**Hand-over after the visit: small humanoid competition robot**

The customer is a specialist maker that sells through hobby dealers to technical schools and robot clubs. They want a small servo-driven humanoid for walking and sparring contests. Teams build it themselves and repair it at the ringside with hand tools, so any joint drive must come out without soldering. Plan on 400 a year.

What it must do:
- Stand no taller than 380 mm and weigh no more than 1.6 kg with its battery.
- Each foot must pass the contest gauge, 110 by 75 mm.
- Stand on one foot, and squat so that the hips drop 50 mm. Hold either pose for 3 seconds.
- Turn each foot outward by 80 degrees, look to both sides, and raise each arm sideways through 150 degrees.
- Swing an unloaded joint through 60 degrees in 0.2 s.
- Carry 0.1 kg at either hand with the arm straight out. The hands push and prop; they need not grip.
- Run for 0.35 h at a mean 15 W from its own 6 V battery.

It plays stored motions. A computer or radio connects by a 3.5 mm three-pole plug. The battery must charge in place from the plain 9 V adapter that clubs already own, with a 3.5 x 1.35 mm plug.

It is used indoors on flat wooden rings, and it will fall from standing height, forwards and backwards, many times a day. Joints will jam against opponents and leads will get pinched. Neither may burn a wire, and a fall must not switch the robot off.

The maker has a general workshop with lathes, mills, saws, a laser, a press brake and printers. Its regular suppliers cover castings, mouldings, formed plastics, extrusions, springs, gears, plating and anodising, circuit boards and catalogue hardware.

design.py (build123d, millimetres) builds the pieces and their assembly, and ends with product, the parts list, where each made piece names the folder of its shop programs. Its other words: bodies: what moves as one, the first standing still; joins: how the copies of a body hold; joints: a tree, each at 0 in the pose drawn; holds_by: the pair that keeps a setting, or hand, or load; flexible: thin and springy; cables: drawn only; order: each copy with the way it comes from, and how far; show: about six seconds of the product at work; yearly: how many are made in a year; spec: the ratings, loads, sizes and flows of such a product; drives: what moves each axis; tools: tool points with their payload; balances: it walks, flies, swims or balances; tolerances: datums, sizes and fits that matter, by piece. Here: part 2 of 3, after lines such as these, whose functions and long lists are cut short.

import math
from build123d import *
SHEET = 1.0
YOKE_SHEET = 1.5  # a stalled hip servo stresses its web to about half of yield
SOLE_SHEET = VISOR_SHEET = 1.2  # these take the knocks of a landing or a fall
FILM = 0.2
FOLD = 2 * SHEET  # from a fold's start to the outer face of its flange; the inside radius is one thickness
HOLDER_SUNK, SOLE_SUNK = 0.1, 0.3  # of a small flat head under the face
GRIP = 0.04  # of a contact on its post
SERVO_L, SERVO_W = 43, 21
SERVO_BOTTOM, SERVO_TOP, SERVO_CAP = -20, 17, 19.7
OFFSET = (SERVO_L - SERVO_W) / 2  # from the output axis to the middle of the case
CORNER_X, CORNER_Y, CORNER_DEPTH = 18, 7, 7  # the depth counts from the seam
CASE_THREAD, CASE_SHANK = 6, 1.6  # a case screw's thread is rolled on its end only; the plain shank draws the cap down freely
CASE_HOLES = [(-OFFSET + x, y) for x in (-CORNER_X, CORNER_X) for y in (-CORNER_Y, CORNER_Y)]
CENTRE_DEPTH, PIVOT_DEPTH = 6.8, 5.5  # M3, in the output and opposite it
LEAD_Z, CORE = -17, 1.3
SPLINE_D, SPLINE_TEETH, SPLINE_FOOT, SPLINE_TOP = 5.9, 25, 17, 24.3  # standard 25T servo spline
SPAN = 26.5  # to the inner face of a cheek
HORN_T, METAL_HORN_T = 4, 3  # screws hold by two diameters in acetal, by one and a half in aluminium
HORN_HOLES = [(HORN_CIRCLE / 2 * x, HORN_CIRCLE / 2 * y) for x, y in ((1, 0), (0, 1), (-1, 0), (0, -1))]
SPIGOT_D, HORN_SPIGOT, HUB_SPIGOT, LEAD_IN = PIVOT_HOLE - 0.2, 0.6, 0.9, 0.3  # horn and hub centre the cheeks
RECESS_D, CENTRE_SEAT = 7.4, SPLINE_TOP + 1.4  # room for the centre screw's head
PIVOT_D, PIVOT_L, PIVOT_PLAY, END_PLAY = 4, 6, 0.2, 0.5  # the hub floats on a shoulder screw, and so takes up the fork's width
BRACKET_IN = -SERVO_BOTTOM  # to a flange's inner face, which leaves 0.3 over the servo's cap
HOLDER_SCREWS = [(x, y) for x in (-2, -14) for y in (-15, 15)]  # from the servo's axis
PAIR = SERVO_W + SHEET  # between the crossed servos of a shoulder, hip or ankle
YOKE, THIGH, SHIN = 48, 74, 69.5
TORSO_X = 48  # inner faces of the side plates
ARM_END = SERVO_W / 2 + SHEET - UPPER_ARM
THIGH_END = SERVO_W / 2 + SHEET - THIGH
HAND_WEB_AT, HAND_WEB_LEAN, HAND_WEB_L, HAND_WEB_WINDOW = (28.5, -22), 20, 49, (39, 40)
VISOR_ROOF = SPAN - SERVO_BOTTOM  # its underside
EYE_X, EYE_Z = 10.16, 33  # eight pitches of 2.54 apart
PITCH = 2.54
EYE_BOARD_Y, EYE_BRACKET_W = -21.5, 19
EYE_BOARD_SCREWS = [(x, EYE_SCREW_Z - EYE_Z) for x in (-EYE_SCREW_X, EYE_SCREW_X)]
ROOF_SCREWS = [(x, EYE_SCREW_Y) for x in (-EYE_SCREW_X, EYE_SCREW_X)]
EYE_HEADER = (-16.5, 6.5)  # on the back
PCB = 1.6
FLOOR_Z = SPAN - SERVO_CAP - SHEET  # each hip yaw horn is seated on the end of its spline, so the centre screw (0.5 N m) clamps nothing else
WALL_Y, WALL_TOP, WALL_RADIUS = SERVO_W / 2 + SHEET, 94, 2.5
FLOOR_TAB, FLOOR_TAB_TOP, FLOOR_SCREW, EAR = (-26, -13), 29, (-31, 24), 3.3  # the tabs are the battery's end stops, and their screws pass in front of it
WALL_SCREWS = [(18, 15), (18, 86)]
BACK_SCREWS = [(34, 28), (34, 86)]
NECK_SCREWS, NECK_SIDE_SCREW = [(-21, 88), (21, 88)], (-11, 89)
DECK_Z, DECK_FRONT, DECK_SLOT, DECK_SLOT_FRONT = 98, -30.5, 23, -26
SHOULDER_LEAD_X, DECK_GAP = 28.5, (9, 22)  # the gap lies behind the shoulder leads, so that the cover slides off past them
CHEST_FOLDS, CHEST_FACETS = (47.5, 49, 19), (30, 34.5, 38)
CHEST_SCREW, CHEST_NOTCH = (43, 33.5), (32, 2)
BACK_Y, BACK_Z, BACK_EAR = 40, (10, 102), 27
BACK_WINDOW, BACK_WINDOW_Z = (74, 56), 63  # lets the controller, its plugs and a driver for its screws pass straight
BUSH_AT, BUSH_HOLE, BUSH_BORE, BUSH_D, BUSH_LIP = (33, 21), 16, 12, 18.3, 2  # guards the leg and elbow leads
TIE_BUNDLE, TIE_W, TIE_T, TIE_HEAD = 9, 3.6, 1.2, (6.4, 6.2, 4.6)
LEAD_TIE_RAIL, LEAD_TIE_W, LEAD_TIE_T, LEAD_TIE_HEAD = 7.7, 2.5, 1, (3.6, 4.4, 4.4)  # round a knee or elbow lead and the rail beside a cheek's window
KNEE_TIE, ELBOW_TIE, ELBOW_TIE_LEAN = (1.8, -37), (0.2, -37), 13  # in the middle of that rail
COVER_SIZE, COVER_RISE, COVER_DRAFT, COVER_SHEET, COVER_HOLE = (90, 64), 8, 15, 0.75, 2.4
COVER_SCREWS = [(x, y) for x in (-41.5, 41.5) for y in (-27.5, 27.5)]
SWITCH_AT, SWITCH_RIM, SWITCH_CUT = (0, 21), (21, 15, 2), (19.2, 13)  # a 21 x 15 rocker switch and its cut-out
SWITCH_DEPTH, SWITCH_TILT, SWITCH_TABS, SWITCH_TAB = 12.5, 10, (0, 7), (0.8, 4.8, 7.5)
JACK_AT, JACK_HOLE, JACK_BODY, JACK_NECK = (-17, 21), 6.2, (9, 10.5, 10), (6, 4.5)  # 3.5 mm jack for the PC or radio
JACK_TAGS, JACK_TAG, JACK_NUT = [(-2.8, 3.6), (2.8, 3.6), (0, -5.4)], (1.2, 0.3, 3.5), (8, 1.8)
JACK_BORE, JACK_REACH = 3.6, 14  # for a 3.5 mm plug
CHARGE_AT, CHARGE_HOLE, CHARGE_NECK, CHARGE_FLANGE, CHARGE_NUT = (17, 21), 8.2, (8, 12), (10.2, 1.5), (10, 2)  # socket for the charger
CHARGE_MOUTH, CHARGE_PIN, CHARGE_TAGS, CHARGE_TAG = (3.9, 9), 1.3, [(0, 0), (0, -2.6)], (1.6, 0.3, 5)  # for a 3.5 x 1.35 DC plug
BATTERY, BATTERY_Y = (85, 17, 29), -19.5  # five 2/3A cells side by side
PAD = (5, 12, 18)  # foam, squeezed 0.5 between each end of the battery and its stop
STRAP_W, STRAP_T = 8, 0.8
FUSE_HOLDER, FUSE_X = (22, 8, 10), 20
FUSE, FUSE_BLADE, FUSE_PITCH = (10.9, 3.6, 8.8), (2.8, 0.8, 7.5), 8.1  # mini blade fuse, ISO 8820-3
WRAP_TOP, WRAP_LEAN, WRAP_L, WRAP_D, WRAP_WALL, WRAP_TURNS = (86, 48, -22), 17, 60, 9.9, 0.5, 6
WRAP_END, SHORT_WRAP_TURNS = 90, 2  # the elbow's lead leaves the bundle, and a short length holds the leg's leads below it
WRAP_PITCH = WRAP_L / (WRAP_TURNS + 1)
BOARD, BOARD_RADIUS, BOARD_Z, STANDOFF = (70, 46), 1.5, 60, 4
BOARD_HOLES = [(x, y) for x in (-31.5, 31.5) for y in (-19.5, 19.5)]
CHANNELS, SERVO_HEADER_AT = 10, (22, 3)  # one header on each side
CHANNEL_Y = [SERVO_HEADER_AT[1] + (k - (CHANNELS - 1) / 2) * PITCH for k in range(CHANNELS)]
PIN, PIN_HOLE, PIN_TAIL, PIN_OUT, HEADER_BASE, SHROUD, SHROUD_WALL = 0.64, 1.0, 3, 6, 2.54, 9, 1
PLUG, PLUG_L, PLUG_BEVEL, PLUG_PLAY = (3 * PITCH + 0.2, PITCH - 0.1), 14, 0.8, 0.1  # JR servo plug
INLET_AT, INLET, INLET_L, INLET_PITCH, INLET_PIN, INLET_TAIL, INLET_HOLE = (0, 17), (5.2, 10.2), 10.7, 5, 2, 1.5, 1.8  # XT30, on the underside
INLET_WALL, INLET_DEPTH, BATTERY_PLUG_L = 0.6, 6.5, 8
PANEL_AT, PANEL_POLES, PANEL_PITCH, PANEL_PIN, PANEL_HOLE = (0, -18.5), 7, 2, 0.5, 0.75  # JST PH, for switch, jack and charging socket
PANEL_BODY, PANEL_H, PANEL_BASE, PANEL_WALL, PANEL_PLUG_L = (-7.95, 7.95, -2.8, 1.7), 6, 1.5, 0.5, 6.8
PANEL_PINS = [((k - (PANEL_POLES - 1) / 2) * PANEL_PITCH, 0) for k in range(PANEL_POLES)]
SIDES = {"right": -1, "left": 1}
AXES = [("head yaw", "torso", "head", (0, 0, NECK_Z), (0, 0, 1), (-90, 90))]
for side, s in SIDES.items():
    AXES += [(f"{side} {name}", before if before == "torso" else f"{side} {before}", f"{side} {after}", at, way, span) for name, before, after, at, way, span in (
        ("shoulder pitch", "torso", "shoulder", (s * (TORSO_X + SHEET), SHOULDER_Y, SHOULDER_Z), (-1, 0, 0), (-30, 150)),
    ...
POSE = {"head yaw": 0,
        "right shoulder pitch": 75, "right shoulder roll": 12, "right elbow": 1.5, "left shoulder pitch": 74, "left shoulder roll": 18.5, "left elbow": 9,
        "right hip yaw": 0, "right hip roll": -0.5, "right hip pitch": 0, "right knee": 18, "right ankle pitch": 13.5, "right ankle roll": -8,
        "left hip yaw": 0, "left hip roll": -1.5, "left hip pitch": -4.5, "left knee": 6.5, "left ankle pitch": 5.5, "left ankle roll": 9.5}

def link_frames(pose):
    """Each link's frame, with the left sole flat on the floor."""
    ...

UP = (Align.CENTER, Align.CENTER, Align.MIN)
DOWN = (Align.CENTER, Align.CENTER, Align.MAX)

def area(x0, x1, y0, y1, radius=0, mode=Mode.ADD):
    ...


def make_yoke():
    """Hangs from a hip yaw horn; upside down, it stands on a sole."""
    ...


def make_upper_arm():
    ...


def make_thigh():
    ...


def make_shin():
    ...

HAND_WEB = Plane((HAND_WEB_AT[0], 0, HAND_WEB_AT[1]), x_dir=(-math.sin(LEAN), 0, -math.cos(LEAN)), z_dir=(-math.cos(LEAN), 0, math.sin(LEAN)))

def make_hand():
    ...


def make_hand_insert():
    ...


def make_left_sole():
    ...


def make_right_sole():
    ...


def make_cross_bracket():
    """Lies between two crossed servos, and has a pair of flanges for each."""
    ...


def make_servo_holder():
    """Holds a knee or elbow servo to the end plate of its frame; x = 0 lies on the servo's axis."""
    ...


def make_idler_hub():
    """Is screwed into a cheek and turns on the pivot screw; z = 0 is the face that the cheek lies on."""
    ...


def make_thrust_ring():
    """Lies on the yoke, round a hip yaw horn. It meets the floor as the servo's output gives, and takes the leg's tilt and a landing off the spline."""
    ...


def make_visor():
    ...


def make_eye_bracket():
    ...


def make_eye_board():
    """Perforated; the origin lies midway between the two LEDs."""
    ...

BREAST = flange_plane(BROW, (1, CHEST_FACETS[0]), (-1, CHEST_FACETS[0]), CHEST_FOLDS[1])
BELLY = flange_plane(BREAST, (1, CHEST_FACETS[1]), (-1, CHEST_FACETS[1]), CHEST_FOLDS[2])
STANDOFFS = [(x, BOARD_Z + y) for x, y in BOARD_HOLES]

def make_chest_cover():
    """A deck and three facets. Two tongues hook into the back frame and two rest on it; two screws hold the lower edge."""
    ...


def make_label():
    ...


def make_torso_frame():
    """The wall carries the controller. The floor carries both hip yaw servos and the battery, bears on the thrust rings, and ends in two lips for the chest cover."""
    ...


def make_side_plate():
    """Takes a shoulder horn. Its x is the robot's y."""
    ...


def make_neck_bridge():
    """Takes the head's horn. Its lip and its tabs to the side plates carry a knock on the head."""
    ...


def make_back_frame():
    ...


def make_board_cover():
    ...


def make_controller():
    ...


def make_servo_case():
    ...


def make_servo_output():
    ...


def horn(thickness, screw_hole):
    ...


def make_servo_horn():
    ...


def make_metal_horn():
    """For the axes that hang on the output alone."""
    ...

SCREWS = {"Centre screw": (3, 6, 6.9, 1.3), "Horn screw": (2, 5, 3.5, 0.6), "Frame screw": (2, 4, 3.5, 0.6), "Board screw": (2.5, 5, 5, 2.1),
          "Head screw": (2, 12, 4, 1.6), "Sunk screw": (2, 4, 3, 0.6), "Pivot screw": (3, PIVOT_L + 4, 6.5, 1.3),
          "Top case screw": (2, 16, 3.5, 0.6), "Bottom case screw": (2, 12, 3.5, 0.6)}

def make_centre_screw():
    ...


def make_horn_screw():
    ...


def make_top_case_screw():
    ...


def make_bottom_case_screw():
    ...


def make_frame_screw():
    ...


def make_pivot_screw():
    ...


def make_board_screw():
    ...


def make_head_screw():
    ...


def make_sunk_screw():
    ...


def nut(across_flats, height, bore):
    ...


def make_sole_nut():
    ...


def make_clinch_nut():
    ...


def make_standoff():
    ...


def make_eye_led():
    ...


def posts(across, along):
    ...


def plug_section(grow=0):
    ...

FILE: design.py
def make_servo_header():
    """Its shroud takes a plug only in line, and with its bevels toward the ribs."""
    rim = 2 * (SHROUD_WALL + PLUG_PLAY)
    with BuildPart() as header:
        Box(PLUG[0] + rim, PLUG[1] + (CHANNELS - 1) * PITCH + rim, SHROUD, align=UP)
        with BuildSketch(Plane.XY.offset(HEADER_BASE)):
            with GridLocations(1, PITCH, 1, CHANNELS):
                add(plug_section(PLUG_PLAY))
        extrude(amount=SHROUD, mode=Mode.SUBTRACT)
        posts(3, CHANNELS)
    return header.part


def make_link_header():
    with BuildPart() as pins:
        posts(1, 3)
    return pins.part


def make_header_bar():
    with BuildPart() as bar:
        Box(PITCH, 3 * PITCH, HEADER_BASE, align=UP)
        with GridLocations(PITCH, PITCH, 2, 2):
            Box(PITCH / 4, PITCH / 4, HEADER_BASE, rotation=(0, 0, 45), align=UP, mode=Mode.SUBTRACT)  # where the strip snaps
        add(make_link_header(), mode=Mode.SUBTRACT)
    return bar.part


def make_lead_plug():
    with BuildPart() as plug:
        extrude(plug_section(), amount=PLUG_L)
        with GridLocations(PITCH, 1, 3, 1):
            Box(PIN - GRIP, PIN - GRIP, 7, align=UP, mode=Mode.SUBTRACT)
    return plug.part


def panel_section(shrink=0):
    """The pins lie off its middle, so the plug goes in one way only."""
    x0, x1, y0, y1 = PANEL_BODY
    with BuildSketch() as section:
        area(x0 + shrink, x1 - shrink, y0 + shrink, y1 - shrink)
    return section.sketch


def make_panel_socket():
    with BuildPart() as socket:
        extrude(panel_section(), amount=PANEL_H)
        extrude(Pos(0, 0, PANEL_BASE) * panel_section(PANEL_WALL), amount=PANEL_H, mode=Mode.SUBTRACT)
        with Locations(*[(x, y, -PIN_TAIL) for x, y in PANEL_PINS]):
            Box(PANEL_PIN, PANEL_PIN, PIN_TAIL + PANEL_H - 1, align=UP)
    return socket.part


def make_panel_plug():
    with BuildPart() as plug:
        extrude(panel_section(PANEL_WALL + PLUG_PLAY), amount=PANEL_PLUG_L)
        with Locations(*PANEL_PINS):
            Box(PANEL_PIN - GRIP, PANEL_PIN - GRIP, PANEL_H - PANEL_BASE, align=UP, mode=Mode.SUBTRACT)
    return plug.part


def make_power_switch():
    end, pivot = SWITCH_CUT[0] / 2 - 0.2, SWITCH_RIM[2] / 2
    with BuildPart() as switch:
        Box(*SWITCH_RIM, align=UP)
        fillet(switch.edges().filter_by(Axis.Z), 1)
        chamfer(switch.edges().group_by(Axis.Z)[-1], 0.5)
        Box(SWITCH_CUT[0] - 0.3, SWITCH_CUT[1] - 0.3, SWITCH_DEPTH, align=DOWN)
        with BuildSketch(Plane.XZ):
            Polygon((end, -0.8), (end, -8), (end + 0.75, -2.9), align=None)  # snap wedges
            mirror(about=Plane.YZ)
        extrude(amount=2.9, both=True)
        Box(SWITCH_CUT[0] - 2.3, SWITCH_CUT[1] - 1.7, 9.2, mode=Mode.SUBTRACT)
        with Locations((0, 0, pivot)):
            Cylinder(0.65, SWITCH_CUT[1] - 0.8, rotation=(90, 0, 0), mode=Mode.SUBTRACT)
        with Locations(*[(x, 0, -SWITCH_DEPTH) for x in SWITCH_TABS]):
            Box(*SWITCH_TAB, align=DOWN)
    return switch.part


def make_switch_rocker():
    """In its off position."""
    radius, dip = SWITCH_CUT[0] / 2 - 1.3, 1.3
    rise = dip + radius * math.tan(math.radians(SWITCH_TILT))
    with BuildPart() as level:
        with BuildSketch(Plane.XZ):
            Circle(radius)
            Polygon((0, dip), (-radius, rise), (-radius, -2), (radius, -2), (radius, rise), align=None, mode=Mode.INTERSECT)
        extrude(amount=SWITCH_CUT[1] / 2 - 1, both=True)
        Cylinder(0.6, SWITCH_CUT[1] - 0.9, rotation=(90, 0, 0))
    with BuildPart() as rocker:
        with Locations(Location((0, 0, SWITCH_RIM[2] / 2), (0, -SWITCH_TILT, 0))):
            add(level.part)
    return rocker.part


def make_serial_jack():
    with BuildPart() as jack:
        with Locations((0, -0.75)):
            Box(*JACK_BODY, align=DOWN)
        chamfer(jack.edges().filter_by(Axis.Z), 0.5)
        Cylinder(JACK_NECK[0] / 2, JACK_NECK[1], align=UP)
        chamfer(jack.edges().group_by(Axis.Z)[-1], 0.4)
        with Locations((0, 0, JACK_NECK[1])):
            Hole(JACK_BORE / 2, JACK_REACH)
        with Locations(*[(x, y, -JACK_BODY[2]) for x, y in JACK_TAGS]):
            Box(*JACK_TAG, align=DOWN)
    return jack.part


def make_jack_nut():
    return nut(*JACK_NUT, JACK_NECK[0])


def make_charging_socket():
    mouth, depth = CHARGE_MOUTH
    with BuildPart() as socket:
        Cylinder(CHARGE_NECK[0] / 2, CHARGE_NECK[1], align=DOWN)
        Cylinder(CHARGE_FLANGE[0] / 2, CHARGE_FLANGE[1], align=UP)
        chamfer(socket.edges().group_by(Axis.Z)[-1], 0.5)
        with Locations((0, 0, CHARGE_FLANGE[1] - depth)):
            Cylinder(mouth / 2, depth, align=UP, mode=Mode.SUBTRACT)
            Cylinder(CHARGE_PIN / 2, depth - 1, align=UP)
        with Locations(*[(x, y, -CHARGE_NECK[1]) for x, y in CHARGE_TAGS]):
            Box(*CHARGE_TAG, align=DOWN)
    return socket.part


def make_socket_nut():
    return nut(*CHARGE_NUT, CHARGE_NECK[0])


def make_lead_bush():
    sleeve, end = BUSH_HOLE / 2 - 0.05, -SHEET - BUSH_LIP
    with BuildPart() as bush:
        Cylinder(BUSH_D / 2, BUSH_LIP, align=UP)
        Cylinder(sleeve, -end, align=DOWN)
        with BuildSketch(Plane.YZ):
            Polygon((sleeve - 0.3, end), (sleeve + 0.5, -SHEET - 0.05), (sleeve - 0.3, -SHEET - 0.05), align=None)  # snap fingers
            mirror(about=Plane.YZ)
        extrude(amount=1.5, both=True)
        Hole(BUSH_BORE / 2)
        fillet(bush.edges().group_by(Axis.Z)[-1], 0.8)
    return bush.part


def make_cable_tie():
    """Round the leads inside their bush. It is too large to pass, and takes the pull off the plugs."""
    radius = TIE_BUNDLE / 2
    with BuildPart() as tie:
        with Locations((-radius - TIE_T / 2, 0, -radius - TIE_HEAD[2] / 2)):
            Box(*TIE_HEAD)
            fillet(tie.edges().filter_by(Axis.Z), TIE_HEAD[0] / 5)
            fillet(tie.faces().sort_by(Axis.Z)[0].edges(), TIE_T / 3)
            Box(2 * TIE_T, TIE_W + 0.6, TIE_HEAD[2], mode=Mode.SUBTRACT)
            Box(TIE_T, TIE_W, TIE_HEAD[2])  # the tail, cut flush
        with BuildSketch(Plane.XZ):
            for size, mode in ((radius + TIE_T, Mode.ADD), (radius, Mode.SUBTRACT)):
                Circle(size, mode=mode)
                Rectangle(size, size, align=Align.MAX, mode=mode)
        extrude(amount=TIE_W / 2, both=True)
    return tie.part


def make_lead_tie():
    """Holds a lead flat on a rail; the lead runs along z, on the side of y."""
    rail, flat, face = LEAD_TIE_RAIL / 2, 1.5 * CORE, SHEET / 2
    with BuildSketch() as bundle:
        Polygon((-rail, -face), (rail, -face), (rail, face), (flat, face + CORE), (-flat, face + CORE), (-rail, face), align=None)
    with BuildPart() as tie:
        with Locations((rail + 0.1 + LEAD_TIE_HEAD[0] / 2, 0, 0)):
            Box(*LEAD_TIE_HEAD)
            fillet(tie.edges(), LEAD_TIE_T / 2)
        with BuildSketch():
            add(bundle.sketch)
            offset(amount=LEAD_TIE_T)
            add(bundle.sketch, mode=Mode.SUBTRACT)
        extrude(amount=LEAD_TIE_W / 2, both=True)
    return tie.part


def make_fuse_holder():
    with BuildPart() as holder:
        Box(*FUSE_HOLDER, align=DOWN)
        fillet(holder.edges().filter_by(Axis.Z), 1)
        with GridLocations(FUSE_PITCH, 1, 2, 1):
            Box(FUSE_BLADE[0] - GRIP, FUSE_BLADE[1] - GRIP, FUSE_BLADE[2] + 0.5, align=DOWN, mode=Mode.SUBTRACT)
    return holder.part


def make_fuse():
    with BuildPart() as fuse:
        Box(*FUSE, align=UP)
        chamfer(fuse.edges().group_by(Axis.Z)[-1], 0.4)
        with GridLocations(FUSE_PITCH, 1, 2, 1):
            Box(*FUSE_BLADE, align=DOWN)
    return fuse.part


def inlet_section(shrink=0):
    """The bevelled end is the minus pole."""
    with BuildSketch() as section:
        Rectangle(INLET[0] - 2 * shrink, INLET[1] - 2 * shrink)
        chamfer(section.vertices().group_by(Axis.Y)[0], 1.4 - shrink / 2)
    return section.sketch


def make_battery_socket():
    with BuildPart() as socket:
        extrude(inlet_section(), amount=INLET_L)
        extrude(Pos(0, 0, INLET_L) * inlet_section(INLET_WALL), amount=-INLET_DEPTH, mode=Mode.SUBTRACT)
        with GridLocations(1, INLET_PITCH, 1, 2):
            Cylinder(INLET_PIN / 2, INLET_L - 1, align=UP)
            Cylinder(INLET_TAIL / 2, PIN_TAIL, align=DOWN)
    return socket.part


def make_battery_plug():
    with BuildPart() as plug:
        extrude(inlet_section(), amount=BATTERY_PLUG_L)
        extrude(inlet_section(INLET_WALL + PLUG_PLAY), amount=PLUG_PLAY - INLET_DEPTH)
        with GridLocations(1, INLET_PITCH, 1, 2):
            Cylinder((INLET_PIN - GRIP) / 2, INLET_DEPTH, align=DOWN, mode=Mode.SUBTRACT)
    return plug.part


def spiral(turns):
    with BuildPart() as wrap:
        with BuildLine() as turn:
            Helix(WRAP_PITCH, WRAP_PITCH * turns, WRAP_D / 2)
        with BuildSketch(Plane.XZ):
            area(WRAP_D / 2 - WRAP_WALL, WRAP_D / 2, 0, 0.8 * WRAP_PITCH)
        sweep(path=turn.line, is_frenet=True)
    return wrap.part


def make_spiral_wrap():
    return spiral(WRAP_TURNS)


def make_short_wrap():
    return spiral(SHORT_WRAP_TURNS)


def make_battery():
    with BuildPart() as pack:
        with BuildSketch():
            SlotOverall(*BATTERY[:2])
        extrude(amount=BATTERY[2])
        fillet(pack.edges().filter_by(Plane.XY), 1)
    return pack.part


def make_battery_pad():
    with BuildPart() as pad:
        Box(*PAD)
    return pad.part


def make_battery_strap():
    """Round the battery and the floor under it; z = 0 is the floor's underside."""
    depth, height = BATTERY[1], BATTERY[2] + SHEET
    with BuildPart() as strap:
        with BuildSketch(Plane.YZ):
            area(-depth / 2 - STRAP_T, depth / 2 + STRAP_T, -STRAP_T, height + STRAP_T, STRAP_T)
            area(-depth / 2, depth / 2, 0, height, mode=Mode.SUBTRACT)
        extrude(amount=STRAP_W / 2, both=True)
    return strap.part


# ---------------------------------------------------------------- Where each copy sits, and the order in which it goes in
FRAME = link_frames(POSE)
FRAME["rocker"] = FRAME["torso"]
COPIES = {}  # piece: [(link, place)]
JOINS, DRIVE_PARTS, SEAT = [], {}, {}


def copy(piece, link, place=Location()):
    COPIES.setdefault(piece, []).append((link, FRAME[link] * place))
    return f"{piece}-{len(COPIES[piece])}"


def places(piece):
    return [place for _, place in COPIES[piece]]


def point(link, at):
    return list((FRAME[link] * Pos(at)).position)


def direction(link, way):
    return list(Vector(point(link, way)) - FRAME[link].position)


def at(origin, z_dir, x_dir=None):
    return Plane(origin, x_dir=x_dir, z_dir=z_dir).location


def put(copies, link, way, travel=40):
    return {"put": [copies] if isinstance(copies, str) else copies, "from": direction(link, way), "travel": travel}


def slide(copies, link, *path):
    return {"put": [copies] if isinstance(copies, str) else copies, "path": [direction(link, move) for move in path]}


def group(name, steps):
    return {"group": name, "steps": steps}


def fasten(piece, link, face, points):
    """Screws whose heads bear on that face, as one step."""
    length = SCREWS[piece][1] if piece in SCREWS else 0
    return put([copy(piece, link, face * Pos(p)) for p in points], link, Plane(face).z_dir, max(10, length))


def with_nuts(piece, link, *seats, place=Location()):
    """The steps that press clinch nuts into a sheet piece; seats are (the face that they stand on, points, further moves on the way out)."""
    host = copy(piece, link, place)
    steps = [{"put": [host]}]
    for face, points, *moves in seats:
        nuts = [copy("Clinch nut", link, face * Pos(p)) for p in points]
        JOINS.extend([pressed, host, "press"] for pressed in nuts)  # the sheet flows into the nut's undercut
        steps.append(slide(nuts, link, Plane(face).z_dir * 10, *moves))
    return steps


TURN_OVER = Rot(180, 0, 0)
REAR = lambda y: at((0, y, 0), (0, 1, 0), (-1, 0, 0))  # seen from behind: its x is the robot's -x, its y is up
FRONT = lambda y: at((0, y, 0), (0, -1, 0), (1, 0, 0))


class Servo:
    """The servo of one axis. Its case rides on one link, its horn and hub on the other. held: the way to the wide side that lies on its bracket."""

    def __init__(self, axis, case_link, output, nose, held=(0, 0, 0), overhung=False, sheet=SHEET):
        _, before, after, origin, _, _ = next(row for row in AXES if row[0] == axis)
        seat = at(Vector(output) * (-SPAN if overhung else 0), output, nose)
        on = {before: Pos(origin) * seat, after: seat}
        self.case_link, self.horn_link = case_link, after if case_link == before else before
        self.case, self.horn, self.output, self.held = on[self.case_link], on[self.horn_link], Vector(output), Vector(held)
        self.side, self.cheek = round(Plane(self.case).y_dir.dot(self.held)), Pos(0, 0, SPAN + sheet)
        horn, self.horn_screw = ("Metal horn", "Frame screw") if overhung else ("Servo horn", "Horn screw")
        self.parts = [copy("Servo case", self.case_link, self.case), copy("Servo output", self.horn_link, self.horn)]
        self.disc = copy(horn, self.horn_link, self.horn)
        DRIVE_PARTS[axis], SEAT[axis] = self.parts, (self.case_link, self.case)

    def corner_screws(self, piece, face, sides=(-1, 1)):
        """Into the top or the bottom, with their heads at that height."""
        turn = Location() if face > 0 else TURN_OVER
        return fasten(piece, self.case_link, self.case * turn * Pos(0, 0, abs(face)), [(x, y if face > 0 else -y) for x, y in CASE_HOLES if y / CORNER_Y in sides])

    def centre_screw(self):
        return fasten("Centre screw", self.horn_link, self.horn * Pos(0, 0, CENTRE_SEAT), [(0, 0)])

    def fit_horn(self):
        """With the servo's neutral at the middle of the range."""
        return [put(self.disc, self.case_link, self.output, 10), self.centre_screw()]

    def mount(self):
        """Into its bracket. The horn comes last, since it covers one of the screws."""
        screws = [self.corner_screws(piece, s * (BRACKET_IN + SHEET), [self.side]) for s, piece in ((-1, "Bottom case screw"), (1, "Top case screw"))]
        return [put(self.parts, self.case_link, -self.held), *screws, *self.fit_horn()]

    def holder(self):
        plate = self.case * at(Vector(0, self.side * (SERVO_W / 2 + SHEET), 0), (0, -self.side, 0), (1, 0, 0))
        return [put(copy("Servo holder", self.case_link, plate), self.case_link, -self.held, 10),
                fasten("Sunk screw", self.case_link, plate * Pos(0, 0, SHEET - HOLDER_SUNK), HOLDER_SCREWS), *self.mount()]

    def horn_screws(self):
        return fasten(self.horn_screw, self.horn_link, self.horn * self.cheek, HORN_HOLES)

    def hub(self, mouth):
        """Into the fork's cheek, on the bench; mouth is the fork's open side."""
        return [slide(copy("Idler hub", self.horn_link, self.horn * Pos(0, 0, -SPAN)), self.horn_link, self.output * 10, Vector(mouth) * 30),
                fasten("Horn screw", self.horn_link, self.horn * TURN_OVER * self.cheek, HORN_HOLES)]

    def fork(self, name, steps, link, way, travel=70):
        """That group comes to the axis with the cheek just clear of the horn's spigot, and is seated on it; the pivot screw then goes in through the hub."""
        lift = self.output * (HORN_SPIGOT + 0.1) * (1 if link == self.horn_link else -1)
        return [group(name, steps), slide(f"@{name}", link, lift, Vector(way) * travel), self.horn_screws(),
                fasten("Pivot screw", self.case_link, self.case * TURN_OVER * Pos(0, 0, PIVOT_L - SERVO_BOTTOM), [(0, 0)])]


ABOVE, BELOW = (0, 0, 1), (0, 0, -1)


def crossed_pair(link, place, pitch, roll):
    return [{"put": [copy("Cross bracket", link, place)]}, *pitch.mount(), *roll.mount(), pitch.corner_screws("Head screw", SERVO_BOTTOM, [-pitch.side])]


def box_steps(piece, link, turn, end, servo):
    """A thigh or upper arm, with the servo at its end."""
    return [*with_nuts(piece, link, (turn * Pos(0, 0, end + SHEET), [(-x, y) for x, y in HOLDER_SCREWS], Plane(turn).x_dir * -40), place=turn), *servo.holder()]


def arm_steps(side, s):
    shoulder, upper, hand = (f"{side} {link}" for link in ("shoulder", "upper arm", "hand"))
    pitch = Servo(f"{side} shoulder pitch", shoulder, (-s, 0, 0), (0, -1, 0), BELOW, overhung=True)
    roll = Servo(f"{side} shoulder roll", shoulder, (0, -1, 0), (s, 0, 0), ABOVE)
    elbow = Servo(f"{side} elbow", upper, (0, -1, 0), (-s, 0, 0), ABOVE)
    outward = Rot(0, 0, 90 - 90 * s)
    frame, insert = copy("Hand", hand, outward), copy("Hand insert", hand, outward * HAND_WEB.location * Pos(HAND_WEB_L / 2, 0, -FILM))
    JOINS.append([insert, frame, "glue"])
    forearm = [*box_steps("Upper arm", upper, outward, ARM_END, elbow), *roll.hub(ABOVE),
               *elbow.fork(f"{side} hand", [{"put": [frame]}, *elbow.hub(ABOVE), put(insert, hand, (s, 0, 0), 10)], hand, BELOW, 40)]
    plate = copy("Side plate", "torso", Plane.YZ.offset(s * (TORSO_X + SHEET / 2) - SHEET / 2).location)
    return [*crossed_pair(shoulder, Pos(s * SPAN, OFFSET, -PAIR / 2), pitch, roll),
            *roll.fork(f"{side} forearm", forearm, upper, BELOW, 40), put(plate, "torso", (-s, 0, 0), 10), pitch.horn_screws()]

def leg_steps(side, s):
    """The steps that fit the hip yaw servo with its yoke, and those that hang the leg in that yoke."""
    yoke, hip, thigh, shin, ankle, foot = (f"{side} {link}" for link in ("hip yoke", "hip", "thigh", "shin", "ankle", "foot"))
    hip_yaw = Servo(f"{side} hip yaw", "torso", BELOW, (s, 0, 0), overhung=True, sheet=YOKE_SHEET)
    hip_roll = Servo(f"{side} hip roll", hip, (0, -1, 0), (-s, 0, 0), ABOVE, sheet=YOKE_SHEET)
    hip_pitch = Servo(f"{side} hip pitch", hip, (-s, 0, 0), (0, -1, 0), BELOW)
    knee = Servo(f"{side} knee", thigh, (-s, 0, 0), (0, 1, 0), ABOVE)
    ankle_pitch = Servo(f"{side} ankle pitch", ankle, (-s, 0, 0), (0, -1, 0), ABOVE)
    ankle_roll = Servo(f"{side} ankle roll", ankle, (0, -1, 0), (-s, 0, 0), BELOW, sheet=YOKE_SHEET)
    forward, outward, underside = Rot(0, 0, -90), Rot(0, 0, 90 - 90 * s), Pos(0, 0, -YOKE - SOLE_SHEET)
    hanger = [{"put": [copy("Yoke", yoke, Pos(-s * OFFSET, 0, -YOKE) * outward)]}, put(hip_yaw.disc, yoke, ABOVE, 10), hip_yaw.horn_screws(),
              put(copy("Thrust ring", yoke), yoke, ABOVE, 10), *hip_roll.hub(BELOW)]
    sole = [{"put": [copy(f"{side.title()} sole", foot, underside)]}, put(copy("Yoke", foot, outward * TURN_OVER), foot, ABOVE),
            fasten("Sunk screw", foot, underside * Pos(s * OFFSET, 0, SOLE_SUNK) * TURN_OVER, HORN_HOLES),
            fasten("Sole nut", foot, Pos(s * OFFSET, 0, YOKE_SHEET - YOKE), HORN_HOLES), *ankle_roll.hub(ABOVE)]
    lower = [*crossed_pair(ankle, Pos(0, OFFSET, PAIR / 2) * Rot(0, 180, 0), ankle_pitch, ankle_roll), *ankle_roll.fork(f"{side} foot", sole, foot, BELOW),
             *ankle_pitch.fork(f"{side} shin", [{"put": [copy("Shin", shin, forward)]}, *knee.hub(ABOVE), *ankle_pitch.hub(BELOW)], shin, ABOVE)]
    leg = [*crossed_pair(hip, Pos(s * OFFSET, 0, PAIR / 2), hip_pitch, hip_roll),
           *hip_pitch.fork(f"{side} thigh", [*box_steps("Thigh", thigh, forward, THIGH_END, knee), *hip_pitch.hub(ABOVE)], thigh, BELOW),
           *knee.fork(f"{side} lower leg", lower, shin, BELOW, 40)]
    yaw = [put(hip_yaw.parts, "torso", ABOVE, 100), hip_yaw.corner_screws("Top case screw", SERVO_CAP + SHEET), group(yoke, hanger), put(f"@{yoke}", "torso", BELOW), hip_yaw.centre_screw()]
    return yaw, hip_roll.fork(f"{side} leg", leg, hip, BELOW)


EYE_BACK = REAR(EYE_BOARD_Y) * Pos(-EYE_HEADER[0], EYE_Z + EYE_HEADER[1])


def head_steps():
    servo, face, behind = Servo("head yaw", "head", BELOW, (0, -1, 0), overhung=True), FRONT(EYE_BOARD_Y) * Pos(0, EYE_Z), (0, 1, 0)
    board, leds = copy("Eye board", "head", face), [copy("Eye LED", "head", face * Pos(x, 0, PCB)) for x in (-EYE_X, EYE_X)]
    pins, bar = (copy(piece, "head", EYE_BACK * Rot(0, 0, 90)) for piece in ("Link header", "Header bar"))
    plug = copy("Lead plug", "head", EYE_BACK * Pos(0, 0, HEADER_BASE))
    JOINS.extend([*[[part, board, "solder"] for part in (*leds, pins)], [plug, pins, "press"]])  # sprung contacts
    bracket = with_nuts("Eye bracket", "head", (REAR(EYE_BOARD_Y + SHEET) * Pos(0, EYE_Z), EYE_BOARD_SCREWS), (Pos(0, 0, VISOR_ROOF - SHEET) * Rot(0, 180, 0), ROOF_SCREWS))
    eyes = [{"put": [board]}, put(leds, "head", (0, -1, 0), 10), put([pins, bar], "head", behind, 10), put(plug, "head", behind, 15),
            group("eye bracket", bracket), put("@eye bracket", "head", behind, 20), fasten("Frame screw", "head", face * Pos(0, 0, PCB), EYE_BOARD_SCREWS)]
    visor = [{"put": [copy("Visor", "head")]}, group("eyes", eyes), put("@eyes", "head", behind, 70), fasten("Frame screw", "head", Pos(0, 0, VISOR_ROOF + VISOR_SHEET), ROOF_SCREWS)]
    bridge = with_nuts("Neck bridge", "torso", (FRONT(WALL_Y - SHEET), NECK_SCREWS, (0, 0, -20)), *side_nuts([NECK_SIDE_SCREW], -20))
    return [*bridge, group("head servo", [{"put": servo.parts}, *servo.fit_horn()]), put("@head servo", "head", ABOVE), servo.horn_screws(),
            group("visor", visor), put("@visor", "head", ABOVE, 50), servo.corner_screws("Head screw", SERVO_BOTTOM - VISOR_SHEET)]


BOARD_FACE = REAR(WALL_Y + STANDOFF + PCB) * Pos(0, BOARD_Z)
DOWNWARD, UPWARD = ("hip yaw", "hip roll", "hip pitch", "knee", "ankle roll", "ankle pitch", "elbow"), ("shoulder roll", "shoulder pitch")
OUTPUTS = {side: [*DOWNWARD, *UPWARD, extra] for side, extra in (("right", "eyes"), ("left", "head yaw"))}  # from the lowest row up
OUTBOARD = {side: Rot(0, 0, 90 + 90 * s) for side, s in SIDES.items()}  # the ground pins lie outboard
PLUG_SEAT = {side: [BOARD_FACE * Pos(-s * SERVO_HEADER_AT[0], y, HEADER_BASE) * OUTBOARD[side] for y in CHANNEL_Y] for side, s in SIDES.items()}
PANEL_SEAT, INLET_FACE = BOARD_FACE * Pos(*PANEL_AT, PANEL_BASE), BOARD_FACE * Pos(*INLET_AT, -PCB) * Rot(0, 180, 0)
SWITCH_FACE, CHARGE_FACE = (REAR(BACK_Y) * Pos(-x, z) for x, z in (SWITCH_AT, CHARGE_AT))
JACK_FACE, ROCKER = REAR(BACK_Y - SHEET) * Pos(-JACK_AT[0], JACK_AT[1]), SWITCH_FACE * Pos(0, 0, SWITCH_RIM[2] / 2)
BUSH_FACE = {side: REAR(BACK_Y) * Pos(-s * BUSH_AT[0], BUSH_AT[1]) for side, s in SIDES.items()}
TIE_Y = BACK_Y - SHEET - BUSH_LIP - TIE_HEAD[1] / 2 - 0.5
BATTERY_TOP = FLOOR_Z + SHEET + BATTERY[2]
FUSE_FACE = FRONT(BATTERY_Y - FUSE_HOLDER[2] / 2) * Pos(FUSE_X, BATTERY_TOP + FUSE_HOLDER[1] / 2)
WRAP = Pos(WRAP_TOP) * Rot(0, 180 - WRAP_LEAN, 0)
LEAD_TIES = {}  # link: place. On the outer face of a thigh's outer cheek, and on the inner face of an upper arm's rear cheek; the head lies in the window
for side, s in SIDES.items():
    up_the_arm = Vector(0, 0, 1).rotate(Axis.Y, -s * ELBOW_TIE_LEAN)
    LEAD_TIES[f"{side} thigh"] = at((s * (SPAN + SHEET / 2), -KNEE_TIE[0], KNEE_TIE[1]), (0, 0, s), (0, -1, 0))
    LEAD_TIES[f"{side} upper arm"] = at((s * ELBOW_TIE[0], SPAN + SHEET / 2, ELBOW_TIE[1]), up_the_arm * -s, Vector(0, s, 0).cross(up_the_arm))


def board_steps():
    """The steps that mount the controller, and those that plug its leads in through the back frame's window."""
    behind, board = (0, 1, 0), copy("Controller", "torso", BOARD_FACE * Pos(0, 0, -PCB))
    headers = {side: copy("Servo header", "torso", BOARD_FACE * Pos(-s * SERVO_HEADER_AT[0], SERVO_HEADER_AT[1]) * OUTBOARD[side]) for side, s in SIDES.items()}
    plugs = {side: [copy("Lead plug", "torso", seat) for seat in PLUG_SEAT[side]] for side in SIDES}
    socket, plug, inlet = copy("Panel socket", "torso", BOARD_FACE * Pos(PANEL_AT)), copy("Panel plug", "torso", PANEL_SEAT), copy("Battery socket", "torso", INLET_FACE)
    JOINS.extend([part, board, "solder"] for part in (*headers.values(), socket, inlet))
    JOINS.extend([[plug, socket, "press"], *[[lead, headers[side], "press"] for side in SIDES for lead in plugs[side]]])  # sprung contacts grip the posts
    mount = [group("controller", [{"put": [board]}, put([*headers.values(), socket], "torso", behind, 10), put(inlet, "torso", (0, -1, 0), 10)]),
             put("@controller", "torso", behind), fasten("Board screw", "torso", BOARD_FACE, BOARD_HOLES)]
    return mount, [put(plug, "torso", behind, 30), *[put(plugs["right"][k::2] + plugs["left"][k::2], "torso", behind, 30) for k in (0, 1)]]


def side_screws(points):
    return [fasten("Frame screw", "torso", at((s * (TORSO_X + SHEET), 0, 0), (s, 0, 0), (0, s, 0)), [(s * y, z) for y, z in points]) for s in (-1, 1)]


def side_nuts(points, way_out=WALL_TOP):
    return [(at((s * (TORSO_X - SHEET), 0, 0), (-s, 0, 0), (0, -s, 0)), [(-s * y, z) for y, z in points], (0, 0, way_out)) for s in (-1, 1)]


CHEST_FACE, CHEST_SCREWS = BELLY.location * Pos(0, CHEST_SCREW[1]), [(-CHEST_SCREW[0], 0), (CHEST_SCREW[0], 0)]
LEGS, (BOARD_MOUNT, BOARD_PLUGS) = [leg_steps(side, s) for side, s in SIDES.items()], board_steps()
ORDER = [*with_nuts("Torso frame", "torso", *side_nuts(WALL_SCREWS + [FLOOR_SCREW]), (CHEST_FACE * Pos(0, 0, 2 * SHEET), CHEST_SCREWS, (0, 0, WALL_TOP))),
         put([copy("Standoff", "torso", REAR(WALL_Y) * Pos(p)) for p in STANDOFFS], "torso", (0, -1, 0), 10),
         *[slide(copy("Battery pad", "torso", Pos(s * (TORSO_X - SHEET - PAD[0] / 2), BATTERY_Y, (FLOOR_Z + FOLD + FLOOR_TAB_TOP) / 2)), "torso", (-10 * s, 0, 0), (0, 0, WALL_TOP)) for s in (-1, 1)],
         *[step for yaw, _ in LEGS for step in yaw],
         group("head", head_steps()), put("@head", "torso", ABOVE), fasten("Frame screw", "torso", REAR(WALL_Y + SHEET), NECK_SCREWS),
         *[step for _, leg in LEGS for step in leg]]
for side, s in SIDES.items():
    ORDER += [group(f"{side} arm", arm_steps(side, s)), put(f"@{side} arm", "torso", (s, 0, 0))]
BACK_STEPS = [*with_nuts("Back frame", "torso", *side_nuts(BACK_SCREWS), (FRONT(BACK_Y - SHEET) * Pos(0, BACK_WINDOW_Z), COVER_SCREWS)),
              put([copy("Lead bush", "torso", face) for face in BUSH_FACE.values()], "torso", (0, 1, 0), 15),
              put(copy("Charging socket", "torso", CHARGE_FACE), "torso", (0, 1, 0), 30), put(copy("Socket nut", "torso", CHARGE_FACE * TURN_OVER * Pos(0, 0, SHEET)), "torso", (0, -1, 0), 20),
              put(copy("Serial jack", "torso", JACK_FACE), "torso", (0, -1, 0), 15), fasten("Jack nut", "torso", JACK_FACE * Pos(0, 0, SHEET), [(0, 0)]),
              put([copy("Power switch", "torso", SWITCH_FACE), copy("Switch rocker", "rocker", ROCKER * Rot(0, 2 * SWITCH_TILT, 0) * Pos(0, 0, -SWITCH_RIM[2] / 2))], "torso", (0, 1, 0), 35)]
BATTERY_STEPS = [{"put": [copy("Battery", "torso", Pos(0, BATTERY_Y, FLOOR_Z + SHEET))]}, put(copy("Fuse holder", "torso", FUSE_FACE), "torso", ABOVE, 10),
                 put(copy("Fuse", "torso", FUSE_FACE), "torso", (0, -1, 0), 15)]
ORDER += [*side_screws([*WALL_SCREWS, FLOOR_SCREW, NECK_SIDE_SCREW]), *BOARD_MOUNT, group("back", BACK_STEPS), put("@back", "torso", (0, 1, 0)), *side_screws(BACK_SCREWS), *BOARD_PLUGS,
          {"put": [copy("Cable tie", "torso", Pos(s * BUSH_AT[0], TIE_Y, BUSH_AT[1]) * Rot(0, 0, 90 - 90 * s)) for s in SIDES.values()], "in_place": "tied"},
          {"put": [copy("Lead tie", link, place) for link, place in LEAD_TIES.items()], "in_place": "tied"},
          put(copy("Board cover", "torso", REAR(BACK_Y) * Pos(0, BACK_WINDOW_Z)), "torso", (0, 1, 0), 10),
          fasten("Frame screw", "torso", REAR(BACK_Y + COVER_SHEET) * Pos(0, BACK_WINDOW_Z), COVER_SCREWS),
          group("battery", BATTERY_STEPS), slide("@battery", "torso", (0, 0, 8), (0, -50, 0)),
          {"put": [copy("Battery strap", "torso", Pos(0, BATTERY_Y, FLOOR_Z))], "in_place": "tied"},
          put(copy("Battery plug", "torso", INLET_FACE * Pos(0, 0, INLET_L)), "torso", (0, -1, 0), 60),
          {"put": [copy("Spiral wrap", "torso", WRAP), copy("Short wrap", "torso", WRAP * Pos(0, 0, WRAP_END - (SHORT_WRAP_TURNS + 1) * WRAP_PITCH))],
           "in_place": "wound"},
          put(copy("Chest cover", "torso"), "torso", (0, -1, 0), 90),
          fasten("Frame screw", "torso", CHEST_FACE * TURN_OVER, CHEST_SCREWS),
          put(copy("Label", "torso", BREAST.location * Pos(0, CHEST_FACETS[1] / 2, -FILM)), "torso", (0, -1, 0), 10)]
JOINS += [*[[part, "Back frame-1", "snap"] for part in ("Power switch-1", "Lead bush-1", "Lead bush-2")], *[[f"Standoff-{k + 1}", "Torso frame-1", "press"] for k in range(len(STANDOFFS))],
          ["Battery strap-1", "Battery-1", "tie"], ["Battery strap-1", "Torso frame-1", "tie"],  # closed by hook and loop
          *[[f"Lead tie-{k + 1}", f"{piece}-{k // 2 + 1}", "tie"] for k, piece in enumerate(("Thigh", "Upper arm") * 2)],
          ["Label-1", "Chest cover-1", "glue"], ["Fuse holder-1", "Battery-1", "glue"], *[[f"Battery pad-{k}", "Torso frame-1", "glue"] for k in (1, 2)],  # by double-sided tape, as the hand inserts
          ["Battery plug-1", "Battery socket-1", "press"], ["Fuse-1", "Fuse holder-1", "press"]]  # sprung contacts


# ---------------------------------------------------------------- Leads
def tied(link):
    """The row of a lead that climbs through that link's tie."""
    tie = Plane(LEAD_TIES[link])
    return (link, *tie.from_local_coords((0, (SHEET + CORE) / 2, 0)), tie.z_dir * math.copysign(1, tie.z_dir.Z), tie.x_dir)


# A knee lead climbs inside the shin's fork, and is tied to the thigh above the shin's reach. An elbow lead climbs inside the hand's fork, is tied to the upper
# arm, and leaves through its window, which the hand never crosses
# From its servo or tie to the bush, a lead is at least 20 longer than the longest way that it must span: 307 for an ankle, 185 for a knee or elbow, 170 for a
# hip pitch and 121 for a hip roll. That slack hangs free behind the legs, where the heel lifts it in a squat
KNEE_START = {side: [("thigh", s * 18.5, 18, -67.5), ("thigh", s * 22.5, 13.5, -57.5), ("thigh", s * 28, 3.5, -47.5), tied(f"{side} thigh"), ("thigh", s * 31, 3, -27.5)]
              for side, s in SIDES.items()}
ELBOW_START = {side: [("upper arm", -s * 16.5, 19, -55), ("upper arm", -s * 14.5, 21, -49.5), ("upper arm", -s * 2.5, 24.5, -45), tied(f"{side} upper arm"),
                      ("upper arm", s, 23.5, -28.5), ("upper arm", s * 8, 27, -22), ("upper arm", s * 8.5, 36.5, -25)] for side, s in SIDES.items()}
ANKLE_START = {side: [("ankle", -s * 25.5, 33.5, 23, (0, 1, 0.2), ABOVE), ("ankle", -s * 20, 42, 31.5), ("ankle", -s * 11, 49, 30)] for side, s in SIDES.items()}
LEG_WAYS = {
    "right hip roll": [("hip", 21, 18, 1), ("hip", 29, 27, -6), ("hip", 31, 39, -20), ("hip", 24, 52, -20), ("hip", 14, 52, -4)],
    "right hip pitch": [("hip", -16, -23, 0, (1, 0.1, -1)), ("hip", -7, -21, -11), ("hip", 3, 5, -13), ("hip", 0, 28, -15), ("hip", -5, 41, -7)],
    "right knee": [*KNEE_START["right"], ("thigh", -27, 15.5, -28.5), ("thigh", -19.5, 17, -50), ("thigh", -2, 21.5, -55), ("thigh", 11, 32.5, -53.5), ("hip", -3, 53, -12.5)],
    "right ankle roll": [*ANKLE_START["right"], ("ankle", 2.5, 59, 18), ("ankle", 17, 64.5, 2.5), ("ankle", 45, 64.5, 15.5), ("ankle", 35.5, 58.5, 44.5),
                         ("ankle", 7.5, 54.5, 43.5), ("ankle", -14, 55, 59.5), ("hip", -14, 71, -16)],
    "right ankle pitch": [("ankle", -40, -13.5, -6.5, (-0.9, 0, 0.6)), ("ankle", -47, -14, 3), ("ankle", -58, 2.5, 16.5), ("ankle", -46, 16, 24),
                          ("ankle", -26.5, 31.5, 36.5), ("ankle", 2.5, 31, 43), ("hip", -16, 48.5, -45.5), ("hip", -37, 43.5, -30.5), ("hip", -26, 63.5, -10.5)],
    "left hip roll": [("hip", -17, 21, -1), ("hip", -15, 34, -8), ("hip", 1, 42, -8), ("thigh", 37, 51, -32), ("thigh", 37.5, 49.5, -71.5), ("torso", 92, 42, -120)],
    "left hip pitch": [("hip", 33, -27, -1, (-1, -0.6, -0.7)), ("hip", 22, -31, -2), ("hip", 7, -34, -1), ("hip", -5, -31, -8.5), ("hip", -1, -18, -14),
                       ("hip", 5, 4, -13.5), ("hip", 21, 27, -14), ("thigh", 34.5, 38.5, -32.5), ("thigh", 33.5, 42, -71.5), ("torso", 92, 46.5, -126)],
    "left knee": [*KNEE_START["left"], ("thigh", 34, 17, -30), ("thigh", 36, 32, -66), ("torso", 94, 40, -129)],
    "left ankle roll": [*ANKLE_START["left"], ("ankle", 5.5, 61, 18), ("shin", 34, 64, -51), ("torso", 92.5, 67.5, -144.5), ("torso", 111.5, 53, -132)],
    "left ankle pitch": [("ankle", 33, -14, -6.5, (0.9, 0.2, 0.2)), ("ankle", 40, -13, -2), ("shin", 66, -8, -34), ("torso", 126, 16, -125), ("torso", 118, 42, -122)]}
ARM_WAYS = {
    "right elbow": [*ELBOW_START["right"], ("upper arm", 1, 39, -30.5), ("upper arm", 16, 39, -22.5), ("upper arm", 21.5, 59.5, -3), ("torso", -63, 23, -31), ("torso", -52, 46, -43)],
    "left elbow": [*ELBOW_START["left"], ("upper arm", -6.5, 42.5, -37), ("upper arm", -6.5, 55.5, -38.5), ("upper arm", 40.5, 104, -30), ("upper arm", 61, 124, -33),
                   ("torso", 150, 34, -105), ("torso", 127, 47, -100), ("torso", 112.5, 48, -84)],
    "right shoulder pitch": [("shoulder", -59, -13, 1, (-1, 0.5, 0)), ("shoulder", -63, -3, 7), ("shoulder", -46, -4, 14), ("shoulder", -25, -12.5, 11.5),
                             ("shoulder", -14, -14, 10), ("torso", -58, 6, 113), ("torso", -47, 10, 112), ("torso", -36, 13, 106)],
    "left shoulder pitch": [("shoulder", 58, -13.5, 0, (1, 0.4, 0)), ("shoulder", 62, -2, 8), ("shoulder", 46, -4, 14), ("shoulder", 22, -12, 11.5),
                            ("shoulder", 13, -13.5, 10.5), ("torso", 48.5, 5, 104), ("torso", 37, 12, 113), ("torso", 31, 16, 105)],
    "right shoulder roll": [("shoulder", -57, 30, -13), ("shoulder", -50, 34, 1), ("shoulder", -29, 35, 7), ("shoulder", -9, 32, 12), ("shoulder", -8, 16, 20),
                            ("torso", -47, 18, 108), ("torso", -35, 18, 108)],
    "left shoulder roll": [("shoulder", 65, 27, -13), ("shoulder", 49, 34, 4), ("shoulder", 30, 35, 6), ("shoulder", 9, 32, 12), ("shoulder", 6, 17, 18),
                           ("torso", 45, 17, 108), ("torso", 36, 17, 110)]}
NECK_WAYS = {
    "head yaw": [("head", 0, -17, 38), ("head", 1, -19, 17), ("torso", 2, -24, 92), ("torso", 5, -25, 79), ("torso", 8, -17, 73), ("torso", 9, -1, 80)],
    "eyes": [("head", -15, 2, 34, (0, 0.2, -1)), ("head", -14, -7, 22), ("head", -10, -14, 14), ("torso", -3, -24, 89), ("torso", -4, -25, 79),
             ("torso", -7, -17, 72), ("torso", -9, -1, 80)]}
STACK_X, STACK_Y, LAYER = SERVO_HEADER_AT[0], 39, CORE + 0.05  # the leads lie one on another under the board cover
SUPPLY_WIRE, PANEL_WIRE = 2.8, 1  # 1.5 and 0.14 mm2, soldered and sleeved
WHITE, RED, BLACK = "white plastic", "#c0232c plastic", "black plastic"
CABLES = []


def lead(start, way, end, colours=(WHITE, RED, BLACK), pitches=(CORE, PITCH), d=CORE):
    """Cores side by side. start and end are (link, place), with z out of the terminal and x across the cores; a row of the way may end in its heading,
    and after that in the way across its cores, where they must lie flat."""
    ends = [Plane(FRAME[link] * place) for link, place in (start, end)]
    links = [start[0], *[row[0] for row in way], end[0]]
    points = [ends[0].origin, *[Vector(point(row[0], row[1:4])) for row in way], ends[1].origin]
    between = lambda a, b, c: (b - a) / (b - a).length ** 2 + (c - b) / (c - b).length ** 2
    headings = [ends[0].z_dir, *[Vector(direction(row[0], row[4]) if row[4:] else between(*points[k:k + 3])).normalized() for k, row in enumerate(way)], -ends[1].z_dir]
    across = [ends[1].x_dir]
    for heading, following in zip(headings[-2::-1], headings[::-1]):
        across.insert(0, across[0] - (heading + following) * (across[0].dot(heading) / (1 + heading.dot(following))))
    for held, flat in [*[(k, Vector(direction(row[0], row[5]))) for k, row in enumerate(way, 1) if row[5:]], (0, ends[0].x_dir)]:
        twist = (across[held].get_signed_angle(flat, headings[held]) + 90) % 180 - 90
        across = [side.rotate(Axis((0, 0, 0), heading), twist * min(1, max(0, 1 - (k - held) / 3))) for k, (side, heading) in enumerate(zip(across, headings))]
    spacing = [pitches[0], *[d] * len(way), pitches[1]]
    for core, colour in enumerate(colours):
        shift = core - (len(colours) - 1) / 2
        CABLES.append({"d": d, "finish": colour, "through": [[link, list(p + side * shift * pitch), list(heading)]
                                                             for link, p, side, pitch, heading in zip(links, points, across, spacing, headings)]})


def inner_way(axis, s, row):
    """The rest of the way, up to the plug in that row."""
    z, stack, x, layer, up = BOARD_Z + CHANNEL_Y[row], s * STACK_X, s * BUSH_AT[0], row * LAYER, ABOVE
    if axis in NECK_WAYS:
        return [("torso", 9 * s, WALL_Y + 3, 86.5, (0, 1, 0)), ("torso", 16 * s, 33, 87, (0.5 * s, 1, 0)), ("torso", stack - s, STACK_Y + 0.5, z + 6, (0.3 * s, 0, -1))]
    if axis in UPWARD:
        layer = (CHANNELS - 1 - row) * LAYER
        return [("torso", s * SHOULDER_LEAD_X, 11.5 + 4 * layer, DECK_Z, (0, 0.3, -1)), ("torso", s * SHOULDER_LEAD_X, 30 + layer, 86 + layer, (0, 1, -0.2)),
                ("torso", stack + s, STACK_Y + 1 + layer, z + 6 + layer, (-0.3 * s, 0, -1))]
    climb, level = ("torso", stack, STACK_Y + layer, z - 6.5 - layer, (-0.1 * s, 0, 1)), BUSH_AT[1] - 3.5 * LAYER + layer
    if axis == "hip yaw":
        return [("torso", 53 * s, 3, 33, (0, 0.4, -1)), ("torso", 54 * s, 12, 26, (0, 1, 0)), ("torso", 50 * s, 24, 31), ("torso", 43 * s, 23, 37, (-s, -0.6, 0.6)), ("torso", 36 * s, 21, 40), climb]
    inside = [*[("torso", x, y, level, (0, -1, 0)) for y in (BACK_Y + BUSH_LIP, TIE_Y - TIE_W / 2)], ("torso", x - 2 * s, 18.6 + layer, 29, (-0.3 * s, 0, 1)), climb]
    if s < 0:
        return [("torso", x, 46 + layer, -18, up), ("torso", x, 46 + layer, 11.5, up), *inside]
    bundle = [("torso", *(WRAP * Pos(3.5 * LAYER - layer, 0, along)).position, -Plane(WRAP).z_dir) for along in (WRAP_L - 2 if axis == "elbow" else WRAP_END + 1, -3)]
    return [*bundle, ("torso", 65 + layer, 49, 4 + layer), ("torso", 44, 52, level, (-1, 0, 0)), *inside]


for side, s in SIDES.items():
    for row, (axis, seat) in enumerate(zip(OUTPUTS[side], PLUG_SEAT[side])):
        name = axis if axis in NECK_WAYS else f"{side} {axis}"
        outer_way = {**LEG_WAYS, **ARM_WAYS, **NECK_WAYS}.get(name, [])
        way = [(link if link in FRAME else f"{side} {link}", *place) for link, *place in outer_way] + inner_way(axis, s, row)
        if axis == "eyes":
            lead(("head", EYE_BACK * Pos(PITCH / 2, 0, HEADER_BASE + PLUG_L)), way, ("torso", seat * Pos(PITCH / 2, 0, PLUG_L)), (RED, BLACK), (PITCH, PITCH))
        else:
            link, case = SEAT[name]
            lead((link, case * at((SERVO_W / 2 - 1.5, 0, LEAD_Z), (1, 0, 0), (0, 1, 0))), way, ("torso", seat * Pos(0, 0, PLUG_L)))


def wire(colour, start, way, end, d=SUPPLY_WIRE):
    lead(("torso", start), [("torso", *row) for row in way], ("torso", end), [colour], d=d)


battery_pole = lambda pole: INLET_FACE * Pos(0, pole * INLET_PITCH / 2, INLET_L + BATTERY_PLUG_L)
fuse_end = lambda s: FUSE_FACE * at((s * FUSE_HOLDER[0] / 2, 0, -FUSE_HOLDER[2] / 2), (s, 0, 0))
wire(RED, Pos(-26, BATTERY_Y, BATTERY_TOP), [(-12.5, BATTERY_Y, 49.5, (1, 0, 0))], fuse_end(-1))
wire(RED, fuse_end(1), [(44, -26, 51, (0, -0.6, 1)), (20, -33, 68), (4, -25.5, 72.5, (-1, 0.9, 0.5))], battery_pole(1))
wire(BLACK, Pos(-33, BATTERY_Y, BATTERY_TOP), [(-22, -22, 55), (-6.5, -19, 66.5, (0.8, 0.5, 0.9))], battery_pole(-1))
PANEL_TAGS = [*[(colour, CHARGE_FACE * Pos(x, y, -CHARGE_NECK[1] - CHARGE_TAG[2])) for colour, (x, y) in zip((RED, BLACK), CHARGE_TAGS)],
              *[(colour, SWITCH_FACE * Pos(x, 0, -SWITCH_DEPTH - SWITCH_TAB[2])) for colour, x in zip((WHITE, BLACK), SWITCH_TABS)],
              *[(colour, JACK_FACE * Pos(x, y, -JACK_BODY[2] - JACK_TAG[2])) for colour, (x, y) in zip((BLACK, WHITE, RED), JACK_TAGS[2:] + JACK_TAGS[:2])]]
for (colour, tag), (pin, _) in zip(PANEL_TAGS, PANEL_PINS):
    x, y, z = tag.position
    sideways = -pin - x
    wire(colour, tag * TURN_OVER, [(x + sideways / 4, y - 5.5, z + 4.5, (sideways / 12, 0, 1)), (x + 0.9 * sideways, 30.7, 36.5, (sideways / 30, 0, 1))],
         PANEL_SEAT * Pos(pin, 0, PANEL_PLUG_L), PANEL_WIRE)


def copies(piece, shape):
    return [place * shape for place in places(piece)]


if __name__ == "__main__":
    assembly = Compound(children=[
        *copies("Torso frame", make_torso_frame()),  # Torso frame
        *copies("Side plate", make_side_plate()),  # Side plate
        *copies("Neck bridge", make_neck_bridge()),  # Neck bridge
        *copies("Back frame", make_back_frame()),  # Back frame
        *copies("Chest cover", make_chest_cover()),  # Chest cover
        *copies("Label", make_label()),  # Label
        *copies("Board cover", make_board_cover()),  # Board cover
        *copies("Visor", make_visor()),  # Visor
        *copies("Eye bracket", make_eye_bracket()),  # Eye bracket
        *copies("Eye board", make_eye_board()),  # Eye board
        *copies("Eye LED", make_eye_led()),  # Eye LED
        *copies("Cross bracket", make_cross_bracket()),  # Cross bracket
        *copies("Servo holder", make_servo_holder()),  # Servo holder
        *copies("Upper arm", make_upper_arm()),  # Upper arm
        *copies("Hand", make_hand()),  # Hand
        *copies("Hand insert", make_hand_insert()),  # Hand insert
        *copies("Yoke", make_yoke()),  # Yoke
        *copies("Thigh", make_thigh()),  # Thigh
        *copies("Shin", make_shin()),  # Shin
        *copies("Left sole", make_left_sole()),  # Left sole
        *copies("Right sole", make_right_sole()),  # Right sole
        *copies("Idler hub", make_idler_hub()),  # Idler hub
        *copies("Thrust ring", make_thrust_ring()),  # Thrust ring
        *copies("Servo case", make_servo_case()),  # Servo case
        *copies("Servo output", make_servo_output()),  # Servo output
        *copies("Servo horn", make_servo_horn()),  # Servo horn
        *copies("Metal horn", make_metal_horn()),  # Metal horn
        *copies("Controller", make_controller()),  # Controller
        *copies("Standoff", make_standoff()),  # Standoff
        *copies("Servo header", make_servo_header()),  # Servo header
        *copies("Link header", make_link_header()),  # Link header
        *copies("Header bar", make_header_bar()),  # Header bar
        *copies("Panel socket", make_panel_socket()),  # Panel socket
        *copies("Lead plug", make_lead_plug()),  # Lead plug
        *copies("Panel plug", make_panel_plug()),  # Panel plug
        *copies("Power switch", make_power_switch()),  # Power switch
        *copies("Switch rocker", make_switch_rocker()),  # Switch rocker
        *copies("Serial jack", make_serial_jack()),  # Serial jack
        *copies("Jack nut", make_jack_nut()),  # Jack nut
        *copies("Charging socket", make_charging_socket()),  # Charging socket
        *copies("Socket nut", make_socket_nut()),  # Socket nut
        *copies("Lead bush", make_lead_bush()),  # Lead bush
        *copies("Cable tie", make_cable_tie()),  # Cable tie
        *copies("Lead tie", make_lead_tie()),  # Lead tie
        *copies("Battery", make_battery()),  # Battery
        *copies("Battery pad", make_battery_pad()),  # Battery pad
        *copies("Fuse holder", make_fuse_holder()),  # Fuse holder
        *copies("Fuse", make_fuse()),  # Fuse
        *copies("Battery strap", make_battery_strap()),  # Battery strap
        *copies("Battery socket", make_battery_socket()),  # Battery socket
        *copies("Battery plug", make_battery_plug()),  # Battery plug
        *copies("Spiral wrap", make_spiral_wrap()),  # Spiral wrap
        *copies("Short wrap", make_short_wrap()),  # Short wrap
        *copies("Clinch nut", make_clinch_nut()),  # Clinch nut
        *copies("Sole nut", make_sole_nut()),  # Sole nut
        *copies("Centre screw", make_centre_screw()),  # Centre screw
        *copies("Horn screw", make_horn_screw()),  # Horn screw
        *copies("Top case screw", make_top_case_screw()),  # Top case screw
        *copies("Bottom case screw", make_bottom_case_screw()),  # Bottom case screw
        *copies("Frame screw", make_frame_screw()),  # Frame screw
        *copies("Sunk screw", make_sunk_screw()),  # Sunk screw
        *copies("Pivot screw", make_pivot_screw()),  # Pivot screw
        *copies("Board screw", make_board_screw()),  # Board screw
        *copies("Head screw", make_head_screw()),  # Head screw
    ])


def made(name, material, finish):
    return {"folder": name.lower().replace(" ", "_"), "material": material, "finish": finish}


def tapped(d, pitch, start, end):
    return {"male": False, "d": d, "pitch": pitch, "from": start, "to": end}


def bought_screw(piece, name, pitch, finish="blackened steel", shoulder=0):
    d, length = SCREWS[piece][:2]
    return {"bought": name, "material": "steel", "finish": finish, "threads": [{"male": True, "d": d, "pitch": pitch, "from": [0, 0, -shoulder], "to": [0, 0, -length]}]}


def bought_case_screw(piece, head):
    length = SCREWS[piece][1]
    return bought_screw(piece, f"{head} tapping screw 2 x {length} for plastics, thread {CASE_THREAD} long, cross recess", -0.6, shoulder=length - CASE_THREAD)


def bought(name, grams, finish="black plastic", material="pa6"):
    return {"bought": name, "material": material, "finish": finish, "grams": grams}


ALUMINIUM, BLUE = "aluminium 5052-H32", "#0c6fb0 anodised aluminium"
SERVO = "digital robot servo 45 g, 6 V, 0.85 N m, 0.17 s per 60 deg, 180 deg, with potentiometer, case screws in the corners of top and bottom, M3 pivot thread"
SWITCH = "rectangular rocker switch 21 x 15, cut-out 19.2 x 13, 1-pole, 10 A"
HEADER = "pin header 1x3, 2.54 mm pitch, straight"


def both(**turns):
    return {f"{side} {axis.replace('_', ' ')}": turn for axis, turn in turns.items() for side in SIDES}


def one(side, **turns):
    return {f"{side} {axis.replace('_', ' ')}": turn for axis, turn in turns.items()}


product = {
    "name": "Servo humanoid competition robot",
    "yearly": 400,
    "pieces": {
        **{name: made(name, ALUMINIUM, BLUE) for name in ("Torso frame", "Side plate", "Neck bridge", "Back frame", "Chest cover", "Visor", "Eye bracket", "Upper arm",
                                                          "Hand", "Yoke", "Thigh", "Shin", "Left sole", "Right sole")},
        **{name: made(name, ALUMINIUM, "black anodised aluminium") for name in ("Cross bracket", "Servo holder")},
        "Label": made("Label", "PET", "white plastic"),
        "Hand insert": made("Hand insert", "PET", "#d8d8dc plastic"),
        "Board cover": made("Board cover", "PETG", "dark grey plastic"),
        "Idler hub": made("Idler hub", "acetal (POM)", "black plastic"),
        "Thrust ring": made("Thrust ring", "acetal (POM)", "black plastic"),
        "Controller": made("Controller", "FR4", "green plastic"),
        "Eye board": made("Eye board", "FR4", "#9a6a3c plastic"),
        "Servo case": {**bought(SERVO, 42.5, material="pa6, glass-filled"), "threads": [tapped(3, 0.5, [0, 0, SERVO_BOTTOM], [0, 0, SERVO_BOTTOM + PIVOT_DEPTH])]},

        "Servo output": {**bought(SERVO, 1.2, "brass", "brass"), "threads": [tapped(3, 0.5, [0, 0, SPLINE_TOP], [0, 0, SPLINE_TOP - CENTRE_DEPTH])]},
        "Servo horn": bought("round servo horn 20 mm, 25T, with centring boss, acetal", 1.7, material="pom"),
        "Metal horn": {**bought("round servo horn 20 mm, 25T, with centring boss, aluminium, four M2", 2.6, "black anodised aluminium", "aluminium 6061-T6"),
                       "threads": [tapped(2, 0.4, [x, y, SPAN], [x, y, SPAN - METAL_HORN_T]) for x, y in HORN_HOLES]},
        "Eye LED": bought("LED 5 mm, yellow-green, 2.1 V 20 mA", 0.3, "#d2f578 plastic", "epoxy"),
        "Standoff": {"bought": "STANDOFF M2.5x4"},
